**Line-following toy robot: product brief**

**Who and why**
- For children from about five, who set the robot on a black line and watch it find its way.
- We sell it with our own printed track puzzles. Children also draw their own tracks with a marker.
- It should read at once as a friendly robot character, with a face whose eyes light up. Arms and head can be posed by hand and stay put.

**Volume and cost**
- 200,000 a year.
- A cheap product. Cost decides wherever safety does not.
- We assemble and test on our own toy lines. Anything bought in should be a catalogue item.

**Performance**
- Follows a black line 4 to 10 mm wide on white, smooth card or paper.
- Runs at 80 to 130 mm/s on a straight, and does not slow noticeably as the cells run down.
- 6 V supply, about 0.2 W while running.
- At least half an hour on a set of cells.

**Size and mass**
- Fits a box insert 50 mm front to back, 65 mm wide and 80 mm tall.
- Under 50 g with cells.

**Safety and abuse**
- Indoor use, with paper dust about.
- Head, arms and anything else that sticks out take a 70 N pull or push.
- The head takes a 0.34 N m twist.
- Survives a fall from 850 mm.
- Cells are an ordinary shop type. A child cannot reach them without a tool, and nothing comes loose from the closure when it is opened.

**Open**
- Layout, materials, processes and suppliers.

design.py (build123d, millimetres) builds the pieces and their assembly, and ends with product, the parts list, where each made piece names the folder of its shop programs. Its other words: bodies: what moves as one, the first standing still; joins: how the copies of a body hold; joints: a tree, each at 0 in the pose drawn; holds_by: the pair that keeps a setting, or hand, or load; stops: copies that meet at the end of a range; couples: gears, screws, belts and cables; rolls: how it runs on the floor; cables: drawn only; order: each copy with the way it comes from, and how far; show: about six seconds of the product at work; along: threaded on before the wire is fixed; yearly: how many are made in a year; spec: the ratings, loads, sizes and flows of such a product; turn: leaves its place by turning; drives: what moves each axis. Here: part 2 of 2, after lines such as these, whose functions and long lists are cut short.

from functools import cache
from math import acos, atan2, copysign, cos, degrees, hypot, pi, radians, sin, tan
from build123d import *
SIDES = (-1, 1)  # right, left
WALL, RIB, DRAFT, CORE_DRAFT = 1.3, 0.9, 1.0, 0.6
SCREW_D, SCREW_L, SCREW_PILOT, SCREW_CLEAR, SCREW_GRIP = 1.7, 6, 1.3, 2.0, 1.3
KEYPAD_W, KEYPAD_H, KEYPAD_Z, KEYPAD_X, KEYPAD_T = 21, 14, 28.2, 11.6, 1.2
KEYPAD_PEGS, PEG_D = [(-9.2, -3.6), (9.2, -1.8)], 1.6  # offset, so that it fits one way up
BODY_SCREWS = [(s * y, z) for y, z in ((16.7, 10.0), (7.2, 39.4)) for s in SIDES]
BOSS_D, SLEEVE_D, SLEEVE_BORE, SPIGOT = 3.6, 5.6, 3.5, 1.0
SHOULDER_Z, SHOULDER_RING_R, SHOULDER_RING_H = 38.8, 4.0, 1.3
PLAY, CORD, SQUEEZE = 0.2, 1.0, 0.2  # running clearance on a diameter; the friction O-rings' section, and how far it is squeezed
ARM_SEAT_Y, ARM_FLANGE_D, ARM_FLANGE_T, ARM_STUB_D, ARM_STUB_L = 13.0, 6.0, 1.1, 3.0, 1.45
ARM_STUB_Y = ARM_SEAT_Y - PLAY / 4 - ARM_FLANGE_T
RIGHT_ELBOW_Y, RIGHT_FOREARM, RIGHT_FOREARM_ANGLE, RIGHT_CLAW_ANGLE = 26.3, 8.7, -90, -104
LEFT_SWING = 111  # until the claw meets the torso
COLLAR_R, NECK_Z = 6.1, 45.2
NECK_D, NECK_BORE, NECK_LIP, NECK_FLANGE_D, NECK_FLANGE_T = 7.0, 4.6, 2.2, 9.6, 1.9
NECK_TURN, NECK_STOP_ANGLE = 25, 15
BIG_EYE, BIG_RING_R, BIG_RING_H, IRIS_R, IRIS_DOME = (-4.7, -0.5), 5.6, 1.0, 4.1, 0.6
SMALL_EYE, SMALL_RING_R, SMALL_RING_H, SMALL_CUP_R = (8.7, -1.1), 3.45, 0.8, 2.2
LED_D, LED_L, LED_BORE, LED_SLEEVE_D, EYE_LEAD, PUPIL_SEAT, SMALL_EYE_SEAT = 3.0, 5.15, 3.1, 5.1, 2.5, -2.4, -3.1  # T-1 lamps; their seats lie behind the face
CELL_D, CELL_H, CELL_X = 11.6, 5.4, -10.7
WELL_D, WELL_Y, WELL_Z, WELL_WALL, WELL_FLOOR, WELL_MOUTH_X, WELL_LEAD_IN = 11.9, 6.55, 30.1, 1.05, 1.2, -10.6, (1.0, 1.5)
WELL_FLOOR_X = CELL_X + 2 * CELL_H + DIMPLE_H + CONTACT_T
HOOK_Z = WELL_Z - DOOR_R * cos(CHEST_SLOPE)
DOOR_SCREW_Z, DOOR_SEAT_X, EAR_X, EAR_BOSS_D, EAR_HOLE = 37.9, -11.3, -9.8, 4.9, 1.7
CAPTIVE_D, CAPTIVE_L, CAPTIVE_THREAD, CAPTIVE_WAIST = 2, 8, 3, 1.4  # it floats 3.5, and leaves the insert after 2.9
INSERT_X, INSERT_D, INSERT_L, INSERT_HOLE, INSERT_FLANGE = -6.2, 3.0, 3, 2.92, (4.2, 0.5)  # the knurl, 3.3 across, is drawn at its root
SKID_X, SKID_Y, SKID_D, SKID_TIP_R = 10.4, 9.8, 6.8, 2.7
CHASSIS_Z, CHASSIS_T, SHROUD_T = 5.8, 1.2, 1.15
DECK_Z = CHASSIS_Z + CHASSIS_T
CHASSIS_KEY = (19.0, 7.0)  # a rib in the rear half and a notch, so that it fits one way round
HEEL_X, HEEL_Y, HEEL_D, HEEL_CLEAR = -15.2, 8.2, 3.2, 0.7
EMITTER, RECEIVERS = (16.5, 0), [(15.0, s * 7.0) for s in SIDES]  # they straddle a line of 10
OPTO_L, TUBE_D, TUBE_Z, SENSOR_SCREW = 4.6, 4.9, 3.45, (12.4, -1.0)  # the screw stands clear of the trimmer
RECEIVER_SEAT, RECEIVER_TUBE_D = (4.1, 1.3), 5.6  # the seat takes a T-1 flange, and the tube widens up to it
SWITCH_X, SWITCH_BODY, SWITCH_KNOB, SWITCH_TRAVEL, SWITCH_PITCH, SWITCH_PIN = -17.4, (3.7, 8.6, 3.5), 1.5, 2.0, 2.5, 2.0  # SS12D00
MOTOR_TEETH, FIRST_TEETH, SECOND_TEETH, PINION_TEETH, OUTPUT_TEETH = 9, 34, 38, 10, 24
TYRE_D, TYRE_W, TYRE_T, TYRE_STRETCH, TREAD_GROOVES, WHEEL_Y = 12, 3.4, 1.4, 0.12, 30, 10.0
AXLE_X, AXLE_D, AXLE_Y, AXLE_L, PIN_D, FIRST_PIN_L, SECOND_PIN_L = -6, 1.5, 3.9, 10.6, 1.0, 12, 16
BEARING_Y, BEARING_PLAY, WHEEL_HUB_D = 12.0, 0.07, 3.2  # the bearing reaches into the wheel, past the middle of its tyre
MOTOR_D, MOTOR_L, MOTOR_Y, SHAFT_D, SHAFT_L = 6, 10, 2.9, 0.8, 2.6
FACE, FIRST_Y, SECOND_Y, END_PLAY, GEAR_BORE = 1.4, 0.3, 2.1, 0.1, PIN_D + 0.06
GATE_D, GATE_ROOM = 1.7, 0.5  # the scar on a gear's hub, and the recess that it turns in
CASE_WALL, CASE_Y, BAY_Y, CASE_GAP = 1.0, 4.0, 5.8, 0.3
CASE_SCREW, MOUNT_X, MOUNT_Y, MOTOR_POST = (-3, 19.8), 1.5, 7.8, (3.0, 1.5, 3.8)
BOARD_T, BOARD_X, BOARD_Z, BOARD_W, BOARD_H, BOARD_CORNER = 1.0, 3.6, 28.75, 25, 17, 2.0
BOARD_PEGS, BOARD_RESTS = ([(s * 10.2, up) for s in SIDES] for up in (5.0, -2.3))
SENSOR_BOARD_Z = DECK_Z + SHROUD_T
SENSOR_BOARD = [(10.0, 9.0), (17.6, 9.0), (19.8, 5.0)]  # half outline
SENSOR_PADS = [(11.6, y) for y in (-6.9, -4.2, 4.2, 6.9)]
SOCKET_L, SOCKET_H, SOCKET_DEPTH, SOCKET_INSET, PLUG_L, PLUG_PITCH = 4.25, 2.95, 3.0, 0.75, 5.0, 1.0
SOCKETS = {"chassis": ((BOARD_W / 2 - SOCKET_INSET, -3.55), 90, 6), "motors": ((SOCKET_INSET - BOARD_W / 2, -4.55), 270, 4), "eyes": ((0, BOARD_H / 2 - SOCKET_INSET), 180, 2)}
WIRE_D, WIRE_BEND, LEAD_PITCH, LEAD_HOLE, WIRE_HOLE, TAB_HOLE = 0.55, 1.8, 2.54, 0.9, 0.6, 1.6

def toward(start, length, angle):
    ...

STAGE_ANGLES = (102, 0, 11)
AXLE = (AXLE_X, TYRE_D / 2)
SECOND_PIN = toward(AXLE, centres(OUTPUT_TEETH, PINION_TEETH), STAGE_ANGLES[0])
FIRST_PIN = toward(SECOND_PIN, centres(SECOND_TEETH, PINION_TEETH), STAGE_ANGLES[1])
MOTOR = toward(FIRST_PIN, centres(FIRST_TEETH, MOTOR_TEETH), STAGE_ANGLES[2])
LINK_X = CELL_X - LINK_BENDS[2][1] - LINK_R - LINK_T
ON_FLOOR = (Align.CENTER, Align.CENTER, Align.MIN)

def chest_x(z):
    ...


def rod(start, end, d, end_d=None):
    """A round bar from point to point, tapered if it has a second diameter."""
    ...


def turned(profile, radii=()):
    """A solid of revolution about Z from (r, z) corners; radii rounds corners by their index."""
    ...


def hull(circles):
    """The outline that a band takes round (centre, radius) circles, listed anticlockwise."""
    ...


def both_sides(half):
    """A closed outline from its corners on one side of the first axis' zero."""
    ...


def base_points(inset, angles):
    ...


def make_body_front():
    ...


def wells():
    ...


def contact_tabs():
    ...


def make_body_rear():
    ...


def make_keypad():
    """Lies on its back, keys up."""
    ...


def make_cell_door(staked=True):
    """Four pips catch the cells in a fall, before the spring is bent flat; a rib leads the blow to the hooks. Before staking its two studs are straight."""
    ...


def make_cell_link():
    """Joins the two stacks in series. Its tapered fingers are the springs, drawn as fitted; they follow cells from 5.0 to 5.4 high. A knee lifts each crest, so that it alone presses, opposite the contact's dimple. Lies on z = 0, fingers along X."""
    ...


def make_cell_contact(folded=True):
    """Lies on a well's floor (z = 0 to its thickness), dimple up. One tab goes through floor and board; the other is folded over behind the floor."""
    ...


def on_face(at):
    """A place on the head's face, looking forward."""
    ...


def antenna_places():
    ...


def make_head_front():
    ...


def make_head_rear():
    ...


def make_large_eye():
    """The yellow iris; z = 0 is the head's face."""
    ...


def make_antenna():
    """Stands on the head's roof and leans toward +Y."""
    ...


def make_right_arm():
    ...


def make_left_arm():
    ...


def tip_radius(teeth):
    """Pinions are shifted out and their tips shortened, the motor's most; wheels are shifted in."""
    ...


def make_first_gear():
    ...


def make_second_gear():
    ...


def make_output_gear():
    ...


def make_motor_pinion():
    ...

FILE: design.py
def make_axle():
    """Its two knurls, for gear and wheel, are 1.54 across and pass through the bearing; they are drawn plain"""
    with BuildPart() as axle:
        Cylinder(AXLE_D / 2, AXLE_L, align=ON_FLOOR)
        chamfer(axle.edges().filter_by(GeomType.CIRCLE), 0.15)
    return axle.part


def tyre_seat():
    """The rim with its middle bead, as (r, z)."""
    r, middle = TYRE_D / 2 - TYRE_T, TYRE_W / 2
    return [(r, 0), (r, middle - 0.7), (r + 0.3, middle - 0.3), (r + 0.3, middle + 0.3), (r, middle + 0.7), (r, TYRE_W)]


def make_wheel():
    """Dished: the bearing stands inside the rim, so that the floor's push doesn't cock the axle."""
    rim, bore, hub = TYRE_D / 2 - TYRE_T - 1.1, AXLE_D / 2 - 0.01, WHEEL_HUB_D / 2
    thrust, end = BEARING_Y + END_PLAY - WHEEL_Y, AXLE_Y + AXLE_L - WHEEL_Y
    web = [(hub + 0.05, TYRE_W), (hub, end), (bore, end), (bore, thrust + 0.3), (bore + 0.3, thrust), (hub, thrust), (hub + 0.05, thrust + 0.2), (rim - 0.05, thrust + 0.2), (rim, 0)]
    with BuildPart() as wheel:
        add(turned([*tyre_seat(), *web]))
    return wheel.part


def make_tyre():
    with BuildPart() as tyre:
        add(turned([*((r - TYRE_STRETCH, z) for r, z in tyre_seat()), (TYRE_D / 2, TYRE_W), (TYRE_D / 2, 0)], [(6, 0.4), (7, 0.4)]))
        with BuildSketch():
            with PolarLocations(TYRE_D / 2, TREAD_GROOVES):
                Rectangle(0.35, 0.35, rotation=45)
        extrude(amount=TYRE_W, mode=Mode.SUBTRACT)
    return tyre.part


def case_circles(more):
    """The wall wraps the first gear twice, below and above."""
    gap = CASE_GAP + more
    first = (FIRST_PIN, tip_radius(FIRST_TEETH) + gap)
    return [(AXLE, tip_radius(OUTPUT_TEETH) + gap), first, (MOTOR, MOTOR_D / 2 - 0.1 + gap), first, (SECOND_PIN, tip_radius(SECOND_TEETH) + gap)]


def bay_circles(more):
    return [(AXLE, tip_radius(OUTPUT_TEETH) + CASE_GAP - 0.07 + more), (SECOND_PIN, tip_radius(PINION_TEETH) + CASE_GAP + 0.1 + more)]


def motor_bore():
    """A straight seat that grips the motor's nose, and a drafted lead-in with three crush ribs."""
    seat = MOTOR_D / 2 - 0.02
    with BuildPart() as bore:
        add(turned([(0, 0), (seat, 0), (seat, 2.6), (seat + 0.25, MOTOR_L), (0, MOTOR_L)]))
        with BuildSketch(Plane.XY.offset(3)):
            with PolarLocations(seat + 0.4, 3, 90):
                Circle(0.4)
        extrude(amount=2.6, mode=Mode.SUBTRACT)
    return Pos(*MOTOR, MOTOR_Y) * bore.part


def gear_case(boss_h, hole_d):
    """One half of the gearbox, open toward z = 0."""
    sleeve_end, scar, journal = MOTOR_Y + MOTOR_L - 4, (GATE_D + PLAY) / 2, (AXLE_D + BEARING_PLAY) / 2
    pin_mouth = turned([(0, 0), (scar, 0), (scar, GATE_ROOM), (PIN_D / 2, GATE_ROOM + 0.25), (0, GATE_ROOM + 0.25)])
    with BuildPart() as case:
        extrude(hull(case_circles(CASE_WALL)), amount=CASE_Y + CASE_WALL, taper=CORE_DRAFT)
        extrude(Plane.XY.offset(CASE_Y) * hull(bay_circles(CASE_WALL)), amount=BAY_Y + CASE_WALL - CASE_Y, taper=CORE_DRAFT)
        with BuildSketch():
            with Locations((CASE_SCREW[0], CASE_SCREW[1] - 1.2)):
                SlotCenterToCenter(2.4, BOSS_D + 0.3, rotation=90)
        extrude(amount=boss_h, taper=CORE_DRAFT)
        with BuildSketch(Plane.XY.offset(CASE_Y + 0.5)):  # the foot
            with Locations((MOUNT_X, DECK_Z)):
                Rectangle(BOSS_D + 0.1, SCREW_L + 0.2, align=(Align.CENTER, Align.MIN))
        extrude(amount=MOUNT_Y + BOSS_D / 2 - CASE_Y - 0.5, taper=CORE_DRAFT)
        add([rod((*AXLE, BAY_Y), (*AXLE, BEARING_Y), 3.8, 3.6), rod((*MOTOR, CASE_Y), (*MOTOR, sleeve_end), MOTOR_D + 2.3, MOTOR_D + 2.2)])
        for at, start, length in ((FIRST_PIN, CASE_Y, FIRST_PIN_L), (SECOND_PIN, BAY_Y, SECOND_PIN_L)):
            add(rod((*at, start), (*at, length / 2 + PLAY + CASE_WALL), 3.4, 3.2))
        with BuildSketch(Plane.XY):
            add(hull(case_circles(0)))
        extrude(amount=CASE_Y, taper=CORE_DRAFT, mode=Mode.SUBTRACT)
        extrude(Plane.XY.offset(CASE_Y) * hull(bay_circles(0)), amount=BAY_Y - CASE_Y, taper=CORE_DRAFT, mode=Mode.SUBTRACT)
        add(rod((*MOTOR, MOTOR_Y - 0.95), (*MOTOR, CASE_Y), MOTOR_D + 1.9))
        add([motor_bore(), rod((*MOTOR, 1), (*MOTOR, MOTOR_Y), 2 * tip_radius(MOTOR_TEETH) + 0.3)], mode=Mode.SUBTRACT)
        add(Pos(AXLE) * turned([(0, BAY_Y), (journal, BAY_Y), (journal, BEARING_Y - 0.2), (journal + 0.2, BEARING_Y), (0, BEARING_Y)]), mode=Mode.SUBTRACT)
        for at, start, length in ((FIRST_PIN, CASE_Y, FIRST_PIN_L), (SECOND_PIN, BAY_Y, SECOND_PIN_L)):
            add([rod((*at, start), (*at, length / 2 + PLAY), PIN_D + 0.03), Pos(*at, start) * pin_mouth], mode=Mode.SUBTRACT)
        add(rod((*CASE_SCREW, 0), (*CASE_SCREW, boss_h), hole_d + 0.06, hole_d - 0.06), mode=Mode.SUBTRACT)
        add(mount_pilot(), mode=Mode.SUBTRACT)
    return case.part


def mount_pilot():
    return rod((MOUNT_X, DECK_Z - 0.5, MOUNT_Y), (MOUNT_X, CHASSIS_Z + SCREW_L + 0.5, MOUNT_Y), SCREW_PILOT + 0.05, SCREW_PILOT - 0.06)


def make_gearbox_right():
    return gear_case(SCREW_GRIP, SCREW_CLEAR)


def make_gearbox_left():
    with BuildPart() as case:
        add(gear_case(SCREW_L - 0.6, SCREW_PILOT))
        mirror(about=Plane.XY, mode=Mode.REPLACE)
    return case.part


# ---------------------------------------------------------------- chassis


def skids():
    return [(SKID_X, side * SKID_Y) for side in SIDES]


def tube_cluster(more=0.0):
    """The optical parts' tubes; a web ties each receiver's to its skid."""
    with BuildSketch() as cluster:
        with Locations(EMITTER, *RECEIVERS):
            Circle(TUBE_D / 2 + more)
        for skid, at in zip(skids(), RECEIVERS):
            add(hull([(skid, 1.5 + more), (at, 1.5 + more)]))
    return cluster.sketch


def make_chassis():
    (depth, length, _), gap = SWITCH_BODY, 0.35
    boss_low = SENSOR_BOARD_Z + BOARD_T - SCREW_L - 0.2
    with BuildPart() as chassis:
        with BuildSketch(Plane.XY.offset(CHASSIS_Z)):
            with BuildLine():
                Spline(*base_points(WALL + 0.15, range(0, 360, 15)), periodic=True)
            make_face()
            with Locations((AXLE_X, 0)):  # windows for the gearbox, its axle bearings and the wheels
                with Locations((-0.3, 0)):
                    Rectangle(10.8, 2 * (BAY_Y + CASE_WALL + 0.2), mode=Mode.SUBTRACT)
                Rectangle(4.4, 2 * (AXLE_Y + AXLE_L + gap), mode=Mode.SUBTRACT)
                with GridLocations(0, 2 * WHEEL_Y + TYRE_W, 1, 2):
                    RectangleRounded(TYRE_D + 2 * gap + 0.2, TYRE_W + 2 * gap + 0.2, 0.5, mode=Mode.SUBTRACT)
                with Locations((2.5, 0)):
                    RectangleRounded(20.6, 2 * (CASE_Y + CASE_WALL + 0.15), 0.5, mode=Mode.SUBTRACT)
            with Locations(*skids()):
                Circle(SKID_D / 2 + 0.1, mode=Mode.SUBTRACT)
            add(tube_cluster(0.1), mode=Mode.SUBTRACT)
            with Locations(*RECEIVERS):
                Circle(RECEIVER_TUBE_D / 2 + 0.1, mode=Mode.SUBTRACT)
            with Locations(*((MOUNT_X, side * MOUNT_Y) for side in SIDES)):
                Circle(SCREW_CLEAR / 2, mode=Mode.SUBTRACT)
            with Locations((SWITCH_X, 0)):
                Rectangle(SWITCH_KNOB + 0.5, SWITCH_KNOB + SWITCH_TRAVEL + 0.5, mode=Mode.SUBTRACT)
            with Locations((-CHASSIS_KEY[0] + 0.15, CHASSIS_KEY[1])):
                Rectangle(3, 1.6, align=(Align.MAX, Align.CENTER), mode=Mode.SUBTRACT)
        extrude(amount=CHASSIS_T)
        with BuildSketch(Plane.XY.offset(DECK_Z)):  # the switch's pocket
            with Locations((SWITCH_X, 0)):
                RectangleRounded(depth + 2.3, length + 2.3, 1.2)
                Rectangle(depth - 0.06, length - 0.06, mode=Mode.SUBTRACT)
        extrude(amount=2.2)
        with BuildSketch(Plane.XY.offset(DECK_Z)):  # a post behind each motor keeps it in its sleeve
            with Locations((MOTOR[0] - 0.6, 0)), GridLocations(0, 2 * (MOTOR_Y + MOTOR_L + 0.1) + MOTOR_POST[1], 1, 2):
                Rectangle(*MOTOR_POST[:2])
        extrude(amount=MOTOR_POST[2], taper=DRAFT)
        add([rod((*SENSOR_SCREW, DECK_Z), (*SENSOR_SCREW, SENSOR_BOARD_Z), BOSS_D - 0.4), rod((*SENSOR_SCREW, CHASSIS_Z), (*SENSOR_SCREW, boss_low), BOSS_D - 0.4, BOSS_D - 0.5)])
        add(rod((*SENSOR_SCREW, boss_low), (*SENSOR_SCREW, SENSOR_BOARD_Z), SCREW_PILOT - 0.06, SCREW_PILOT + 0.04), mode=Mode.SUBTRACT)
        heel = turned([(0, HEEL_CLEAR), (HEEL_D / 2 - 0.2, HEEL_CLEAR), (HEEL_D / 2, CHASSIS_Z), (0, CHASSIS_Z)], [(1, 1.2)])
        add([Pos(HEEL_X, side * HEEL_Y) * heel for side in SIDES])
    return chassis.part


def skid_core():
    return turned([(0, 1.3), (SKID_D / 2 - 1.3, 3.2), (SKID_D / 2 - 1.15, SENSOR_BOARD_Z), (0, SENSOR_BOARD_Z)], [(1, 2.0)])


def make_skid_and_shroud():
    """Two domes that the robot's front slides on, and a tube round each optical part."""
    radius, flank = SKID_D / 2, toward((0, SKID_TIP_R), SKID_TIP_R, -45)
    with BuildPart() as dome:
        with BuildSketch(Plane.XZ):
            with BuildLine():
                RadiusArc((0, 0), flank, -SKID_TIP_R)
                RadiusArc(flank, (radius - 0.08, 3.7), -4.6)
                Polyline((radius - 0.08, 3.7), (radius, DECK_Z), (0, DECK_Z), (0, 0))
            make_face()
        revolve(axis=Axis.Z)
    with BuildPart() as shroud:
        with BuildSketch(Plane.XY.offset(DECK_Z)):
            right, left = skids()
            add(hull([(right, radius + 0.5), (RECEIVERS[0], TUBE_D / 2 + 0.4), (EMITTER, TUBE_D / 2 + 0.6), (RECEIVERS[1], TUBE_D / 2 + 0.4), (left, radius + 0.5)]))
            with Locations((SENSOR_SCREW[0] + BOSS_D / 2 - 0.1, SENSOR_SCREW[1])):
                RectangleRounded(10, BOSS_D, 1.7, align=(Align.MAX, Align.CENTER), mode=Mode.SUBTRACT)
            with Locations((SENSOR_PADS[-1][0] + 0.9, 0)):  # clears the gearbox and the wires' solder joints
                RectangleRounded(8, 2 * (SENSOR_PADS[-1][1] + 1.1), 0.5, align=(Align.MAX, Align.CENTER), mode=Mode.SUBTRACT)
        extrude(amount=SHROUD_T)
        extrude(Plane.XY.offset(TUBE_Z) * tube_cluster(-0.05), amount=DECK_Z - TUBE_Z, taper=-CORE_DRAFT)
        add([rod((*at, TUBE_Z), (*at, DECK_Z), TUBE_D - 0.2, RECEIVER_TUBE_D) for at in RECEIVERS])
        add([Pos(at) * dome.part for at in skids()])
        add([Pos(at) * skid_core() for at in skids()], mode=Mode.SUBTRACT)
        add([rod((*at, TUBE_Z), (*at, SENSOR_BOARD_Z), LED_BORE, LED_BORE + 0.1) for at in (EMITTER, *RECEIVERS)], mode=Mode.SUBTRACT)
        seat_d, seat_depth = RECEIVER_SEAT
        add([rod((*at, SENSOR_BOARD_Z - seat_depth), (*at, SENSOR_BOARD_Z), seat_d, seat_d + 0.04) for at in RECEIVERS], mode=Mode.SUBTRACT)
    return shroud.part


def sensor_leads():
    return [(x + way * LEAD_PITCH / 2, y) for x, y in (EMITTER, *RECEIVERS) for way in SIDES]


def make_sensor_board():
    with BuildPart() as board:
        with BuildSketch():
            Polygon(*sensor_outline(), align=None)
            with Locations(SENSOR_SCREW):
                Circle(SCREW_CLEAR / 2, mode=Mode.SUBTRACT)
            with Locations(*sensor_leads()):
                Circle(LEAD_HOLE / 2, mode=Mode.SUBTRACT)
            with Locations(*SENSOR_PADS):
                Circle(WIRE_HOLE / 2, mode=Mode.SUBTRACT)
        extrude(amount=BOARD_T)
    return board.part


def sensor_outline():
    return [*((x, -y) for x, y in SENSOR_BOARD), *reversed(SENSOR_BOARD)]


def control_outline():
    return both_sides([(BOARD_W / 2, -BOARD_H / 2), (BOARD_W / 2, BOARD_H / 2 - BOARD_CORNER), (BOARD_W / 2 - BOARD_CORNER, BOARD_H / 2)])


def make_control_board():
    with BuildPart() as board:
        with BuildSketch():
            Polygon(*control_outline(), align=None)
            with Locations(*BOARD_PEGS):
                Circle(PEG_D / 2, mode=Mode.SUBTRACT)
            with Locations(*((y, z - BOARD_Z) for y, z in contact_tabs())):
                Circle(TAB_HOLE / 2, mode=Mode.SUBTRACT)
        extrude(amount=BOARD_T)
    return board.part


# ---------------------------------------------------------------- bought parts


def pan_head_screw(d, length, head_d, head_h, point):
    with BuildPart() as screw:
        add(turned([(0, -length), (d / 2 - point[0], -length), (d / 2, point[1] - length), (d / 2, 0), (head_d / 2, 0), (head_d / 2, head_h), (0, head_h)], [(5, 0.5 * head_h)]))
        with BuildSketch(Plane.XY.offset(head_h)):
            Rectangle(0.55 * head_d, 0.4)
            Rectangle(0.4, 0.55 * head_d)
        extrude(amount=-0.6 * head_h, mode=Mode.SUBTRACT)
    return screw.part


def make_door_screw():
    """Its short thread is wound once through the door's narrow hole; from then on the door holds it by the waist."""
    waist, thread = CAPTIVE_WAIST / 2, CAPTIVE_THREAD - CAPTIVE_L
    with BuildPart() as screw:
        add(pan_head_screw(CAPTIVE_D, CAPTIVE_L, 4, 1.6, (0.24, 0.24)))
        add(turned([(waist, thread), (CAPTIVE_D, thread), (CAPTIVE_D, 0), (waist, 0)]), mode=Mode.SUBTRACT)
    return screw.part


def make_door_insert():
    """Set in hot from inside the body, so that a pull on the door draws its flange against the boss."""
    bore, outside, flange, seat = CAPTIVE_D / 2, INSERT_D / 2, INSERT_FLANGE[0] / 2, INSERT_L - INSERT_FLANGE[1]
    return turned([(bore, 0), (outside - 0.2, 0), (outside, 0.3), (outside, seat), (flange, seat), (flange, INSERT_L), (bore, INSERT_L)])


def dowel(length):
    return turned([(0, 0), (PIN_D / 2 - 0.1, 0), (PIN_D / 2, 0.1), (PIN_D / 2, length - 0.1), (PIN_D / 2 - 0.1, length), (0, length)])


def make_motor():
    """Coreless can with its end cap, where the leads come out; z = 0 is the nose."""
    with BuildPart() as motor:
        add(turned([(SHAFT_D / 2 + 0.03, 0), (MOTOR_D / 2 - 0.25, 0), (MOTOR_D / 2, 0.25), (MOTOR_D / 2, MOTOR_L - 1), (MOTOR_D / 2 - 0.2, MOTOR_L - 1), (MOTOR_D / 2 - 0.2, MOTOR_L), (0, MOTOR_L), (0, MOTOR_L - 1.5), (SHAFT_D / 2 + 0.03, MOTOR_L - 1.5)]))
    return motor.part


def make_motor_rotor():
    return rod((0, 0, -SHAFT_L), (0, 0, MOTOR_L - 1.55), SHAFT_D)


def make_cell():
    """The minus cap is at z = 0."""
    return turned([(0, 0), (4.4, 0), (4.6, 0.4), (CELL_D / 2, 0.4), (CELL_D / 2, CELL_H), (0, CELL_H)], [(3, 0.5), (4, 0.3)])


def o_ring(bore):
    return Torus((bore + CORD) / 2, CORD / 2)


def make_lamp(flange, leads, domed=True):
    """A 3 mm LED or phototransistor that looks along +Z."""
    length = LED_L if flange else OPTO_L
    with BuildPart() as lamp:
        add(turned([(0, 0), (LED_D / 2, 0), (LED_D / 2, length), (0, length)], [(2, LED_D / 2 - 0.05 if domed else 0.2)]))
        if flange:
            Cylinder(1.9, 1, align=ON_FLOOR)
        with GridLocations(LEAD_PITCH, 0, 2, 1):
            Box(0.4, 0.4, leads, align=(Align.CENTER, Align.CENTER, Align.MAX))
    return lamp.part


def make_switch():
    """Stands knob down on z = 0."""
    with BuildPart() as switch:
        Box(*SWITCH_BODY, align=ON_FLOOR)
        Box(SWITCH_KNOB + 0.1, SWITCH_KNOB + SWITCH_TRAVEL, 1.6, align=ON_FLOOR, mode=Mode.SUBTRACT)
        with Locations((0, 0, SWITCH_BODY[2])), GridLocations(0, SWITCH_PITCH, 1, 3):
            Box(0.5, 0.3, SWITCH_PIN, align=ON_FLOOR)
    return switch.part


def make_switch_knob():
    with BuildPart() as knob:
        with Locations((0, 0, -3)):
            Box(SWITCH_KNOB, SWITCH_KNOB, 4.55, align=ON_FLOOR)
    return knob.part


def plug_outline(ways, more=0.0):
    """A plug's section, with the key rib along one side."""
    with BuildSketch() as outline:
        Rectangle(ways * PLUG_PITCH + 0.8 + 2 * more, 1.8 + 2 * more)
        with Locations((0, 0.55)):
            Rectangle(ways * PLUG_PITCH + 1.3 + 2 * more, 0.4 + 2 * more)
    return outline.sketch


def make_socket(ways):
    """Side entry; lies on the board with its mouth at y = 0, looking toward -Y."""
    with BuildPart() as socket:
        Box(ways * PLUG_PITCH + 2, SOCKET_L, SOCKET_H, align=(Align.CENTER, Align.MIN, Align.MIN))
        with Locations((0, SOCKET_L, 0)), GridLocations(PLUG_PITCH, 0, ways, 1):
            Box(0.25, 0.7, 0.2, align=(Align.CENTER, Align.MIN, Align.MIN))
        extrude(Plane((0, 0, SOCKET_H / 2), x_dir=(1, 0, 0), z_dir=(0, -1, 0)) * plug_outline(ways), amount=-SOCKET_DEPTH, mode=Mode.SUBTRACT)
    return socket.part


def make_plug(ways):
    mouth = Plane((0, 0, SOCKET_H / 2), x_dir=(1, 0, 0), z_dir=(0, -1, 0))
    with BuildPart() as plug:
        extrude(mouth * plug_outline(ways, 0.015), amount=-SOCKET_DEPTH)
        with BuildSketch(mouth):
            Rectangle(ways * PLUG_PITCH + 1.8, 2.6)
        extrude(amount=PLUG_L - SOCKET_DEPTH)
    return plug.part


# ---------------------------------------------------------------- places


def outward(side, at, y=0, turn=0):
    """On the shaft at (x, z), Z pointing away from the middle, turned from +X toward +Z."""
    return Pos(at[0], side * y, at[1]) * Rot(-90 * side, 0, 0) * Rot(0, 0, -side * turn)


def facing(way, x, at):
    """At x and (y, z), Z along +X or -X, Y up."""
    return Plane((x, *at), x_dir=(0, way, 0), z_dir=(way, 0, 0)).location


def meshed(turn, teeth, other, angle):
    """How far to turn the gear that lies at that angle from one that is turned by turn."""
    return angle + 180 + 180 / other - (turn - angle) * teeth / other


SECOND_TURN = meshed(0, OUTPUT_TEETH, PINION_TEETH, STAGE_ANGLES[0])
FIRST_TURN = meshed(SECOND_TURN, SECOND_TEETH, PINION_TEETH, STAGE_ANGLES[1])
MOTOR_TURN = meshed(FIRST_TURN, FIRST_TEETH, MOTOR_TEETH, STAGE_ANGLES[2])
RATIOS = (OUTPUT_TEETH / PINION_TEETH, SECOND_TEETH / PINION_TEETH, FIRST_TEETH / MOTOR_TEETH)
NECK = Pos(0, 0, NECK_Z)
BOARD = facing(1, BOARD_X, (0, BOARD_Z))
SOCKET_PLACES = {name: BOARD * Pos(*mouth, BOARD_T) * Rot(0, 0, turn) for name, (mouth, turn, _) in SOCKETS.items()}
EYE_PLACES = [NECK * on_face(at) * Pos(0, 0, seat - 1) for at, seat in ((BIG_EYE, PUPIL_SEAT), (SMALL_EYE, SMALL_EYE_SEAT))]

if __name__ == "__main__":
    screw = pan_head_screw(SCREW_D, SCREW_L, 3.2, 1.4, (0.7, 1.36))
    antenna, first_gear, second_gear, output_gear, pinion = make_antenna(), make_first_gear(), make_second_gear(), make_output_gear(), make_motor_pinion()
    axle, wheel, tyre, motor, rotor = make_axle(), make_wheel(), make_tyre(), make_motor(), make_motor_rotor()
    cell, contact, eye_lamp, opto = make_cell(), make_cell_contact(), make_lamp(True, EYE_LEAD), make_lamp(True, BOARD_T + 0.6)
    assembly = Compound(children=[
        Location() * make_body_rear(),  # Body rear-1
        Location() * make_body_front(),  # Body front-1
        facing(1, KEYPAD_X, (0, KEYPAD_Z)) * make_keypad(),  # Keypad-1
        Pos(0, 0, SHOULDER_Z) * make_right_arm(),  # Right arm-1
        Pos(0, 0, SHOULDER_Z) * make_left_arm(),  # Left arm-1
        *[outward(side, (0, SHOULDER_Z), ARM_STUB_Y - CORD / 2 - 0.1) * o_ring(ARM_STUB_D) for side in SIDES],  # Arm O-ring
        NECK * Pos(0, 0, -(CORD + PLAY) / 2) * o_ring(NECK_D),  # Neck O-ring-1
        NECK * make_head_front(),  # Head front-1
        NECK * make_head_rear(),  # Head rear-1
        NECK * on_face(BIG_EYE) * make_large_eye(),  # Large eye-1
        EYE_PLACES[0] * eye_lamp,  # Pupil LED-1
        EYE_PLACES[1] * eye_lamp,  # Small eye LED-1
        *[NECK * place * antenna for place in antenna_places()],  # Antenna
        Location() * make_cell_door(),  # Cell door-1
        facing(1, LINK_X, (0, WELL_Z)) * make_cell_link(),  # Cell link spring-1
        facing(-1, DOOR_SEAT_X, (0, DOOR_SCREW_Z)) * make_door_screw(),  # Door screw-1
        facing(1, INSERT_X, (0, DOOR_SCREW_Z)) * make_door_insert(),  # Door insert-1
        *[facing(-1, WELL_FLOOR_X, at) * contact for at in wells()],  # Cell contact
        *[facing(side, CELL_X + (k + (side < 0)) * CELL_H, at) * cell for side, at in zip(SIDES, wells()) for k in (0, 1)],  # Cell
        BOARD * make_control_board(),  # Control board-1
        SOCKET_PLACES["eyes"] * make_socket(2),  # Socket 2-way-1
        SOCKET_PLACES["eyes"] * make_plug(2),  # Plug 2-way-1
        SOCKET_PLACES["motors"] * make_socket(4),  # Socket 4-way-1
        SOCKET_PLACES["motors"] * make_plug(4),  # Plug 4-way-1
        SOCKET_PLACES["chassis"] * make_socket(6),  # Socket 6-way-1
        SOCKET_PLACES["chassis"] * make_plug(6),  # Plug 6-way-1
        Location() * make_chassis(),  # Chassis-1
        Location() * make_skid_and_shroud(),  # Skid and sensor shroud-1
        Pos(0, 0, SENSOR_BOARD_Z) * make_sensor_board(),  # Sensor board-1
        Pos(*EMITTER, SENSOR_BOARD_Z) * Rot(180, 0, 0) * make_lamp(False, BOARD_T + 0.6, domed=False),  # Infrared LED-1
        *[Pos(*at, SENSOR_BOARD_Z) * Rot(180, 0, 0) * opto for at in RECEIVERS],  # Phototransistor
        Pos(SWITCH_X, 0, DECK_Z) * make_switch(),  # Slide switch-1
        Pos(SWITCH_X, SWITCH_TRAVEL / 2, DECK_Z) * make_switch_knob(),  # Switch knob-1
        Plane.XZ.location * make_gearbox_right(),  # Gearbox right-1
        Plane.XZ.location * make_gearbox_left(),  # Gearbox left-1
        *[outward(side, MOTOR, MOTOR_Y) * motor for side in SIDES],  # Motor
        *[outward(side, MOTOR, MOTOR_Y) * rotor for side in SIDES],  # Motor rotor
        *[outward(side, MOTOR, 0, MOTOR_TURN) * pinion for side in SIDES],  # Motor pinion
        *[outward(side, FIRST_PIN, 0, FIRST_TURN) * first_gear for side in SIDES],  # First gear
        *[outward(side, SECOND_PIN, 0, SECOND_TURN) * second_gear for side in SIDES],  # Second gear
        *[outward(side, AXLE) * output_gear for side in SIDES],  # Output gear
        outward(1, FIRST_PIN, -FIRST_PIN_L / 2) * dowel(FIRST_PIN_L),  # First gear pin-1
        outward(1, SECOND_PIN, -SECOND_PIN_L / 2) * dowel(SECOND_PIN_L),  # Second gear pin-1
        *[outward(side, AXLE, AXLE_Y) * axle for side in SIDES],  # Axle
        *[outward(side, AXLE, WHEEL_Y) * wheel for side in SIDES],  # Wheel
        *[outward(side, AXLE, WHEEL_Y) * tyre for side in SIDES],  # Tyre
        *[facing(-1, -SPIGOT - SCREW_GRIP, at) * screw for at in BODY_SCREWS],  # Screw
        outward(-1, CASE_SCREW, SCREW_GRIP) * screw,  # Screw-5
        *[Pos(MOUNT_X, side * MOUNT_Y, CHASSIS_Z) * Rot(180, 0, 0) * screw for side in SIDES],  # Screw
        Pos(*SENSOR_SCREW, SENSOR_BOARD_Z + BOARD_T) * screw,  # Screw-8
    ])

# ---------------------------------------------------------------- product

BLUE, YELLOW, BLACK, WHITE = "#38b4ec plastic", "#c8d832 plastic", "#1b1b1f plastic", "white plastic"
NAMES = ("right", "left")


def made(name, material, finish, **more):
    return {name: {"folder": name.lower().replace(" ", "_"), "material": material, "finish": finish, **more}}


def bought(name, what, material, finish, grams, **more):
    return {name: {"bought": what, "material": material, "finish": finish, "grams": grams, **more}}


def put(copies, way=None, travel=30):
    step = {"put": copies.split(", ")}
    return {**step, "from": way, "travel": travel} if way else step


def half_drive(n, side):
    """One half of the gearbox takes its axle, wheel and motor."""
    out, inward = [0, side, 0], [0, -side, 0]
    return [
        put(f"Gearbox {NAMES[n - 1]}-1"),
        {"group": f"wheel {n}", "steps": [put(f"Wheel-{n}"), put(f"Tyre-{n}", out, 6), put(f"Axle-{n}", inward, 12)]},
        put(f"@wheel {n}", out, 12),
        put(f"Output gear-{n}", inward, 12),
        {"group": f"motor {n}", "steps": [put(f"Motor-{n}, Motor rotor-{n}"), put(f"Motor pinion-{n}", inward, 6)]},
        put(f"@motor {n}", out, 15),
    ]


def wire(colour, *corners):
    """A 32 AWG lead through these corners, each rounded to the least bend radius."""
    corners = [Vector(corner) for corner in corners]
    ways = [(b - a).normalized() for a, b in zip(corners, corners[1:])]
    points = [(corners[0], ways[0])]
    for corner, before, after in zip(corners[1:], ways, ways[1:]):
        reach = WIRE_BEND * tan(radians(before.get_angle(after)) / 2)
        points += [(corner - before * reach, before), (corner + after * reach, after)]
    points.append((corners[-1], ways[-1]))
    return {"d": WIRE_D, "finish": f"{colour} plastic", "through": [["head" if at.Z > NECK_Z + 2 else "body", list(at), list(way)] for at, way in points]}


def from_plug(socket, pin):
    """Where the lead of that pin leaves its plug, and its first corner."""
    along = (pin - (SOCKETS[socket][2] + 1) / 2) * PLUG_PITCH
    return [(SOCKET_PLACES[socket] * Pos(along, SOCKET_DEPTH - PLUG_L - run, SOCKET_H / 2)).position for run in (0, WIRE_BEND + 0.05)]


def round_the_board(socket, pin, x, y, low):
    """From a side plug forward in a loop, which is the lead's slack, inward to x and y, and down through the waist to low."""
    start, corner = from_plug(socket, pin)
    return start, corner, corner + (2 * WIRE_BEND + 0.4, 0, 0), (x, y, start.Z), (x, y, low)


def motor_wire(side, colour, pin):
    """The red lead belongs to the terminal on the motor's own +X."""
    way = 1 if colour == "red" else -1
    x, tail = MOTOR[0] + 0.8 * way, side * (MOTOR_Y + MOTOR_L)
    loop = tail + side * (WIRE_BEND + 0.05)
    return wire(colour, *round_the_board("motors", pin, 8.8 + 0.3 * way, side * (7.6 - 0.4 * way), 17.5), (x, loop, MOTOR[1] + 3.8), (x, loop, MOTOR[1]), (x, tail, MOTOR[1]))


def sensor_wire(pad, colour, pin):
    x, y = SENSOR_PADS[pad]
    return wire(colour, *round_the_board("chassis", pin, 9.7, 0.75 * y, 18), (x, y, 15), (x, y, SENSOR_BOARD_Z + BOARD_T))


def switch_wire(side, pin):
    terminal = (SWITCH_X, SWITCH_PITCH * (side > 0))
    top = DECK_Z + SWITCH_BODY[2] + SWITCH_PIN
    return wire("red", *round_the_board("chassis", pin, 8.9, side * 2, 18.4), (2, side * 6.4, 18), (-13, side * 6.4, 15.3), (*terminal, top + 2.1), (*terminal, top))


def eye_lead(eye, way, back=0):
    return (EYE_PLACES[eye] * Pos(way * LEAD_PITCH / 2, 0, -EYE_LEAD - back)).position


def eye_wire(eye, colour, pin):
    way = 1 - 2 * eye
    start, (x, y, z) = from_plug("eyes", pin)
    return wire(colour, start, (x, y, z), (0.5, y, z), (0.5, y, NECK_Z + 4.2), eye_lead(eye, way, 3.4), eye_lead(eye, way))


FRONT, BACK, UP, DOWN, LEFT, RIGHT = [1, 0, 0], [-1, 0, 0], [0, 0, 1], [0, 0, -1], [0, 1, 0], [0, -1, 0]
MOTOR_NAME = "coreless DC motor 6 x 10, 3 V, 70 ohm, 8000 rpm, 0.8 shaft, clockwise with red on plus"
SWITCH_NAME = "slide switch SS12D00, 50 V 0.3 A"
SHAFTS = {"wheel": AXLE, "second gear": SECOND_PIN, "first gear": FIRST_PIN, "rotor": MOTOR}
ROTOR_RPM, ROTOR_TORQUE, ROTOR_STALL, EFFICIENCY = 5900, 0.02e-3, 0.085e-3, 0.6  # on 2.5 V; N m at 14 mA and at 36 mA
RATIO = RATIOS[0] * RATIOS[1] * RATIOS[2]
PULL, TWIST = 70, 0.34  # a child's hand, as toys are tested: N and N m

product = {
    "name": "Drawbot line-following toy robot",
    "yearly": 200000,
    "pieces": {
        **made("Body front", "ABS", BLUE),
        **made("Body rear", "ABS", BLUE),
        **made("Head front", "ABS", BLUE),

        **made("Head rear", "ABS", BLUE),
        **made("Chassis", "ABS", BLUE),
        **made("Cell door", "ABS", BLUE, set=True),
        **made("Keypad", "ABS", YELLOW),
        **made("Large eye", "ABS", YELLOW),
        **made("Antenna", "PA6", BLACK),
        # The arms are of a semi-rigid toy PVC, which bends before it breaks
        **made("Right arm", "PVC", BLACK),
        **made("Left arm", "PVC", BLACK),
        **made("Gearbox right", "acetal (POM)", BLACK),
        **made("Gearbox left", "acetal (POM)", BLACK),
        **made("Skid and sensor shroud", "acetal (POM)", BLACK),
        **made("Motor pinion", "acetal (POM)", WHITE),
        **made("First gear", "PA6", WHITE),
        **made("Second gear", "acetal (POM)", WHITE),
        **made("Output gear", "PA6", WHITE),
        **made("Wheel", "ABS", BLACK),
        **made("Tyre", "rubber NR", "black rubber"),
        **made("Axle", "cold-heading steel C10C", "nickel"),
        **made("Cell contact", "brass C260", "nickel", set=True),
        **made("Cell link spring", "stainless spring steel 301", "nickel", flexible=True),
        **made("Control board", "FR4", "#c9a25a plastic"),
        **made("Sensor board", "FR4", "green plastic"),
        **bought("Motor", MOTOR_NAME, "steel", "nickel", 1.25),
        **bought("Motor rotor", MOTOR_NAME, "steel", "steel", 0.04),
        **bought("Cell", "LR44 alkaline button cell 1.5 V 0.15 Ah", "steel", "nickel", 2.4),
        **bought("Slide switch", SWITCH_NAME, "steel", "nickel", 0.3),
        **bought("Switch knob", SWITCH_NAME, "PA6", BLACK, 0.02),
        **bought("Pupil LED", "LED 3 mm green 20 mA, dark tinted lens", "epoxy", "#24330f plastic", 0.1),
        **bought("Small eye LED", "LED 3 mm green 20 mA, tinted lens", "epoxy", "#0f5a48 plastic", 0.1),
        **bought("Infrared LED", "infrared LED 3 mm flat top, 120 degrees, flangeless, 940 nm 20 mA", "epoxy", "clear", 0.1),
        **bought("Phototransistor", "phototransistor SFH 309 FA-4, 3 mm, daylight filter", "epoxy", BLACK, 0.1),
        **bought("Socket 2-way", "JST SH socket SM02B-SRSS-TB 1 A", "PA6", WHITE, 0.05),
        **bought("Socket 4-way", "JST SH socket SM04B-SRSS-TB 1 A", "PA6", WHITE, 0.08),
        **bought("Socket 6-way", "JST SH socket SM06B-SRSS-TB 1 A", "PA6", WHITE, 0.1),
        **bought("Plug 2-way", "JST SH plug SHR-02V-S 1 A", "PA6", WHITE, 0.04),
        **bought("Plug 4-way", "JST SH plug SHR-04V-S 1 A", "PA6", WHITE, 0.07),
        **bought("Plug 6-way", "JST SH plug SHR-06V-S 1 A", "PA6", WHITE, 0.1),
        **bought("Door screw", "captive pan head screw M2 x 8, cross recess, thread 3 long, waist 1.4", "steel", "zinc steel", 0.25,
                 threads=[{"male": True, "d": CAPTIVE_D, "pitch": 0.4, "from": [0, 0, CAPTIVE_THREAD - CAPTIVE_L], "to": [0, 0, -CAPTIVE_L]}]),
        **bought("Door insert", "flanged heat-set insert M2 x 3, knurl 3.3, flange 4.2", "brass", "brass", 0.13,
                 threads=[{"male": False, "d": CAPTIVE_D, "pitch": 0.4, "from": [0, 0, 0], "to": [0, 0, INSERT_L]}]),
        "Arm O-ring": {"bought": f"ORING {ARM_STUB_D:g}x{CORD:g}"},
        "Neck O-ring": {"bought": f"ORING {NECK_D:g}x{CORD:g}"},
        "Screw": {"bought": f"TAPPING {SCREW_D}x{SCREW_L}"},
        "First gear pin": {"bought": f"ISO2338 1x{FIRST_PIN_L}"},
        "Second gear pin": {"bought": f"ISO2338 1x{SECOND_PIN_L}"},
    },
    "bodies": {
        "body": ["Body rear-1"],
        "head": ["Head front-1", "Head rear-1", "Large eye-1", "Pupil LED-1", "Small eye LED-1", "Antenna-1", "Antenna-2", "Neck O-ring-1"],
        "right arm": ["Right arm-1", "Arm O-ring-1"],
        "left arm": ["Left arm-1", "Arm O-ring-2"],
        "knob": ["Switch knob-1"],
        **{f"{name} {shaft}": [f"{piece}-{n}" for piece in pieces] for n, name in enumerate(NAMES, 1)
           for shaft, pieces in zip(SHAFTS, (("Wheel", "Tyre", "Axle", "Output gear"), ("Second gear",), ("First gear",), ("Motor rotor", "Motor pinion")))},
    },
    "joins": [
        ["Keypad-1", "Body front-1", "glue"],
        ["Head rear-1", "Head front-1", "glue"],
        ["Large eye-1", "Head front-1", "glue"],
        ["Pupil LED-1", "Large eye-1", "glue"],
        ["Small eye LED-1", "Head front-1", "glue"],
        ["Cell door-1", "Cell link spring-1", "stake"],
        ["Door insert-1", "Body rear-1", "press"],  # knurled and set in hot
        ["Slide switch-1", "Chassis-1", "press"],
        *[[copy, "Sensor board-1", "solder"] for copy in ("Infrared LED-1", "Phototransistor-1", "Phototransistor-2")],
        *[[f"Cell contact-{n}", other, how] for n in (1, 2) for other, how in (("Body rear-1", "stake"), ("Control board-1", "solder"))],
        *[[f"Socket {ways}-way-1", "Control board-1", "solder"] for *_, ways in SOCKETS.values()],
        *[[f"Plug {ways}-way-1", f"Socket {ways}-way-1", "press"] for *_, ways in SOCKETS.values()],
        *[[f"Motor-{n}", f"Gearbox {name}-1", "press"] for n, name in enumerate(NAMES, 1)],
        *[[f"{a}-{n}", f"{b}-{n}", "press"] for n in (1, 2) for a, b in (("Motor pinion", "Motor rotor"), ("Output gear", "Axle"), ("Wheel", "Axle"), ("Tyre", "Wheel"))],
    ],
    "joints": [
        *[{"name": f"{name} {shaft}", "type": "hinge", "on": "body", "moves": f"{name} {shaft}", "at": [x, side * (WHEEL_Y + TYRE_W / 2 if shaft == "wheel" else SECOND_Y), z], "axis": LEFT}
          for side, name in zip(SIDES, NAMES) for shaft, (x, z) in SHAFTS.items()],
        {"name": "right shoulder", "type": "hinge", "on": "body", "moves": "right arm", "at": [0, -ARM_SEAT_Y - 1, SHOULDER_Z], "axis": LEFT, "holds_by": ["Arm O-ring-1", "Body front-1"]},
        {"name": "left shoulder", "type": "hinge", "on": "body", "moves": "left arm", "at": [0, ARM_SEAT_Y + 1, SHOULDER_Z], "axis": LEFT, "range": [-LEFT_SWING, LEFT_SWING], "holds_by": ["Arm O-ring-2", "Body front-1"]},
        {"name": "neck", "type": "hinge", "on": "body", "moves": "head", "at": [0, 0, NECK_Z], "axis": UP, "range": [-NECK_TURN, NECK_TURN], "holds_by": ["Neck O-ring-1", "Body rear-1"]},
        {"name": "switch", "type": "slide", "on": "body", "moves": "knob", "at": [SWITCH_X, SWITCH_TRAVEL / 2, DECK_Z], "axis": LEFT, "range": [-SWITCH_TRAVEL, 0], "holds_by": ["Switch knob-1", "Slide switch-1"]},
    ],
    "stops": [
        *[{"joint": "neck", "at": way * NECK_TURN, "between": ["Head front-1", "Body front-1"]} for way in SIDES],
        *[{"joint": "left shoulder", "at": way * LEFT_SWING, "between": ["Left arm-1", half]} for way, half in zip(SIDES, ("Body rear-1", "Body front-1"))],
        *[{"joint": "switch", "at": at, "between": ["Switch knob-1", "Slide switch-1"]} for at in (-SWITCH_TRAVEL, 0)],
    ],
    "couples": [
        {"follows": f"{name} {follower}", "drive": f"{name} {driver}", "ratio": -ratio, "between": [f"{a}-{n}", f"{b}-{n}"]}
        for n, name in enumerate(NAMES, 1)
        for driver, follower, ratio, (a, b) in zip(SHAFTS, list(SHAFTS)[1:], RATIOS, (("Second gear", "Output gear"), ("First gear", "Second gear"), ("Motor pinion", "First gear")))
    ],
    "drives": [
        {"joint": f"{name} wheel", "by": [f"Motor-{n}", f"Motor rotor-{n}"], "rated": round(ROTOR_TORQUE * RATIO * EFFICIENCY, 4), "peak": round(ROTOR_STALL * RATIO * EFFICIENCY, 4), "speed": round(6 * ROTOR_RPM / RATIO), "brake": False}
        for n, name in enumerate(NAMES, 1)
    ],
    "rolls": {"along": FRONT, "wheels": [["right wheel", "Tyre-1"], ["left wheel", "Tyre-2"]]},
    # Supply: four LR44 in series, 6 V, about 35 mA running and 85 mA at stall. The two contacts are soldered into the control board.
    # Protection: a diode against reversed cells; the cells' own 12 ohm or more hold a short circuit to 0.5 A, so there is no fuse.
    # Stop: the slide switch lies in the positive lead (6-way plug, pins 5 and 6) and cuts everything.
    # 2.5 V rail: a 250 mA regulator for motors and sensors holds the speed near 105 mm/s while the cells run down.
    #   Pushed along by hand, the motors feed this rail; a 4.7 V Zener diode on the sensor board keeps it under the comparator's 6.5 V.
    # Motors: each 10 mA (36 at stall) from its own low-side MOSFET with a flyback diode. They stand nose to nose, so their leads are crossed
    #   in the 4-way plug. Right: red on 2.5 V (pin 3), blue on its MOSFET (pin 4). Left: blue on 2.5 V (pin 2), red on its MOSFET (pin 1).
    #   Both rotors then turn about -Y, and both wheels forward.
    # Sensors: 2.5 V, left signal, right signal and ground (6-way plug, pins 1 to 4). A trimmer makes both signals equal over white, 0.3 to 1 V.
    #   A comparator stops a side's motor while its signal is under half of the other's; over white, or across a line, both run.
    # Eyes: both LEDs in series on 6 V, 2 mA through one resistor and the 2-way plug.
    # The leads are crimped into their plugs and soldered at the far end before their group goes in.
    "cables": [
        motor_wire(-1, "red", 3),
        motor_wire(-1, "blue", 4),
        motor_wire(1, "blue", 2),
        motor_wire(1, "red", 1),
        *[sensor_wire(pad, *lead) for pad, lead in enumerate((("yellow", 3), ("red", 1), ("black", 4), ("yellow", 2)))],
        switch_wire(1, 5),
        switch_wire(-1, 6),
        eye_wire(1, "red", 1),
        eye_wire(0, "black", 2),
        wire("yellow", eye_lead(0, -1), eye_lead(0, -1, 7) + (0, 0, -2), eye_lead(1, 1, 6.3) + (0, 0, -2), eye_lead(1, 1)),
    ],
    "order": [
        put("Body rear-1"),
        put("Door insert-1", FRONT, 10),
        put("Cell contact-1, Cell contact-2", BACK, 25),
        {"group": "drive", "steps": [
            *half_drive(1, -1),
            put("First gear pin-1, Second gear pin-1", LEFT, 20),
            *[put(copy, LEFT, 20) for copy in ("Second gear-1", "First gear-1", "First gear-2", "Second gear-2")],
            {"group": "left half", "steps": half_drive(2, 1)},
            put("@left half", LEFT, 15),
            put("Screw-5", RIGHT, 15),
        ]},
        {"group": "chassis", "steps": [
            put("Chassis-1"),
            put("Slide switch-1, Switch knob-1", UP, 10),
            put("Skid and sensor shroud-1", UP, 12),
            {"group": "sensors", "steps": [put("Sensor board-1"), put("Infrared LED-1, Phototransistor-1, Phototransistor-2", DOWN, 5)]},
            put("@sensors", UP, 10),
            put("Screw-8", UP, 10),
            put("@drive", UP, 20),
            put("Screw-6, Screw-7", DOWN, 10),
        ]},
        put("@chassis", FRONT, 35),
        {"group": "control", "steps": [put("Control board-1"), put("Socket 2-way-1, Socket 4-way-1, Socket 6-way-1", FRONT, 5)]},
        put("@control", FRONT, 15),
        put("Plug 4-way-1", RIGHT, 10),
        put("Plug 6-way-1", LEFT, 10),
        {"group": "right arm", "steps": [put("Right arm-1"), put("Arm O-ring-1", LEFT, 4)]},
        {"group": "left arm", "steps": [put("Left arm-1"), put("Arm O-ring-2", RIGHT, 4)]},
        put("@right arm", FRONT, 10),
        put("@left arm", FRONT, 10),
        {"group": "head", "steps": [
            put("Head front-1"),
            put("Large eye-1", FRONT, 8),
            put("Pupil LED-1, Small eye LED-1", BACK, 15),
            put("Antenna-1, Antenna-2", BACK, 8),
            put("Head rear-1", BACK, 10),
            put("Neck O-ring-1", DOWN, 6),
        ]},
        put("@head", FRONT, 20),
        {"put": ["Plug 2-way-1"], "path": [[0, 0, SOCKET_DEPTH + 0.05], [10, 0, 0]]},
        {"group": "front", "steps": [put("Body front-1"), put("Keypad-1", FRONT, 10)]},
        put("@front", FRONT, 30),
        put("Screw-1, Screw-2, Screw-3, Screw-4", BACK, 30),
        put("Cell-2, Cell-4", BACK, 20),
        put("Cell-1, Cell-3", BACK, 20),
        {"group": "door", "steps": [put("Cell door-1"), put("Cell link spring-1", FRONT, 6)]},
        {"put": ["@door"], "turn": {"at": [-chest_x(HOOK_Z), 0, HOOK_Z], "axis": LEFT, "angle": -45}, "from": BACK, "travel": 10},
        put("Door screw-1", BACK, 10),  # it forms its way through the door, and then runs into the insert
    ],
    # A hand works the switch, the arms and the neck; only the wheels are driven.
    "show": [
        {"move": {"switch": -SWITCH_TRAVEL}, "seconds": 0.3},
        {"move": {"right shoulder": -100, "left shoulder": 70, "neck": NECK_TURN - 2}, "seconds": 1.0},
        {"move": {"right shoulder": 30, "left shoulder": -50, "neck": 2 - NECK_TURN}, "seconds": 1.2},
        {"move": {"right shoulder": 0, "left shoulder": 0, "neck": 0}, "seconds": 0.8},
        {"move": {"switch": 0}, "seconds": 0.3},
        {"light": True, "seconds": 0.4},
        {"move": {"roll": 200}, "seconds": 1.9, "steady": True},
    ],
    "spec": {"size": [45, 55, 70], "grams": 40, "volts": 6, "watts": 0.2, "run_hours": 0.5, "use": "toy, indoor", "drop_mm": 850,
             "loads": [
                 {"on": "Right arm-1", "newtons": PULL, "way": RIGHT, "at": [0, -RIGHT_ELBOW_Y, SHOULDER_Z]},
                 {"on": "Antenna-2", "newtons": PULL, "way": UP},
                 {"on": "Head front-1", "newtons": PULL, "way": DOWN},
                 {"joint": "neck", "newton_metres": TWIST},
             ]},
}
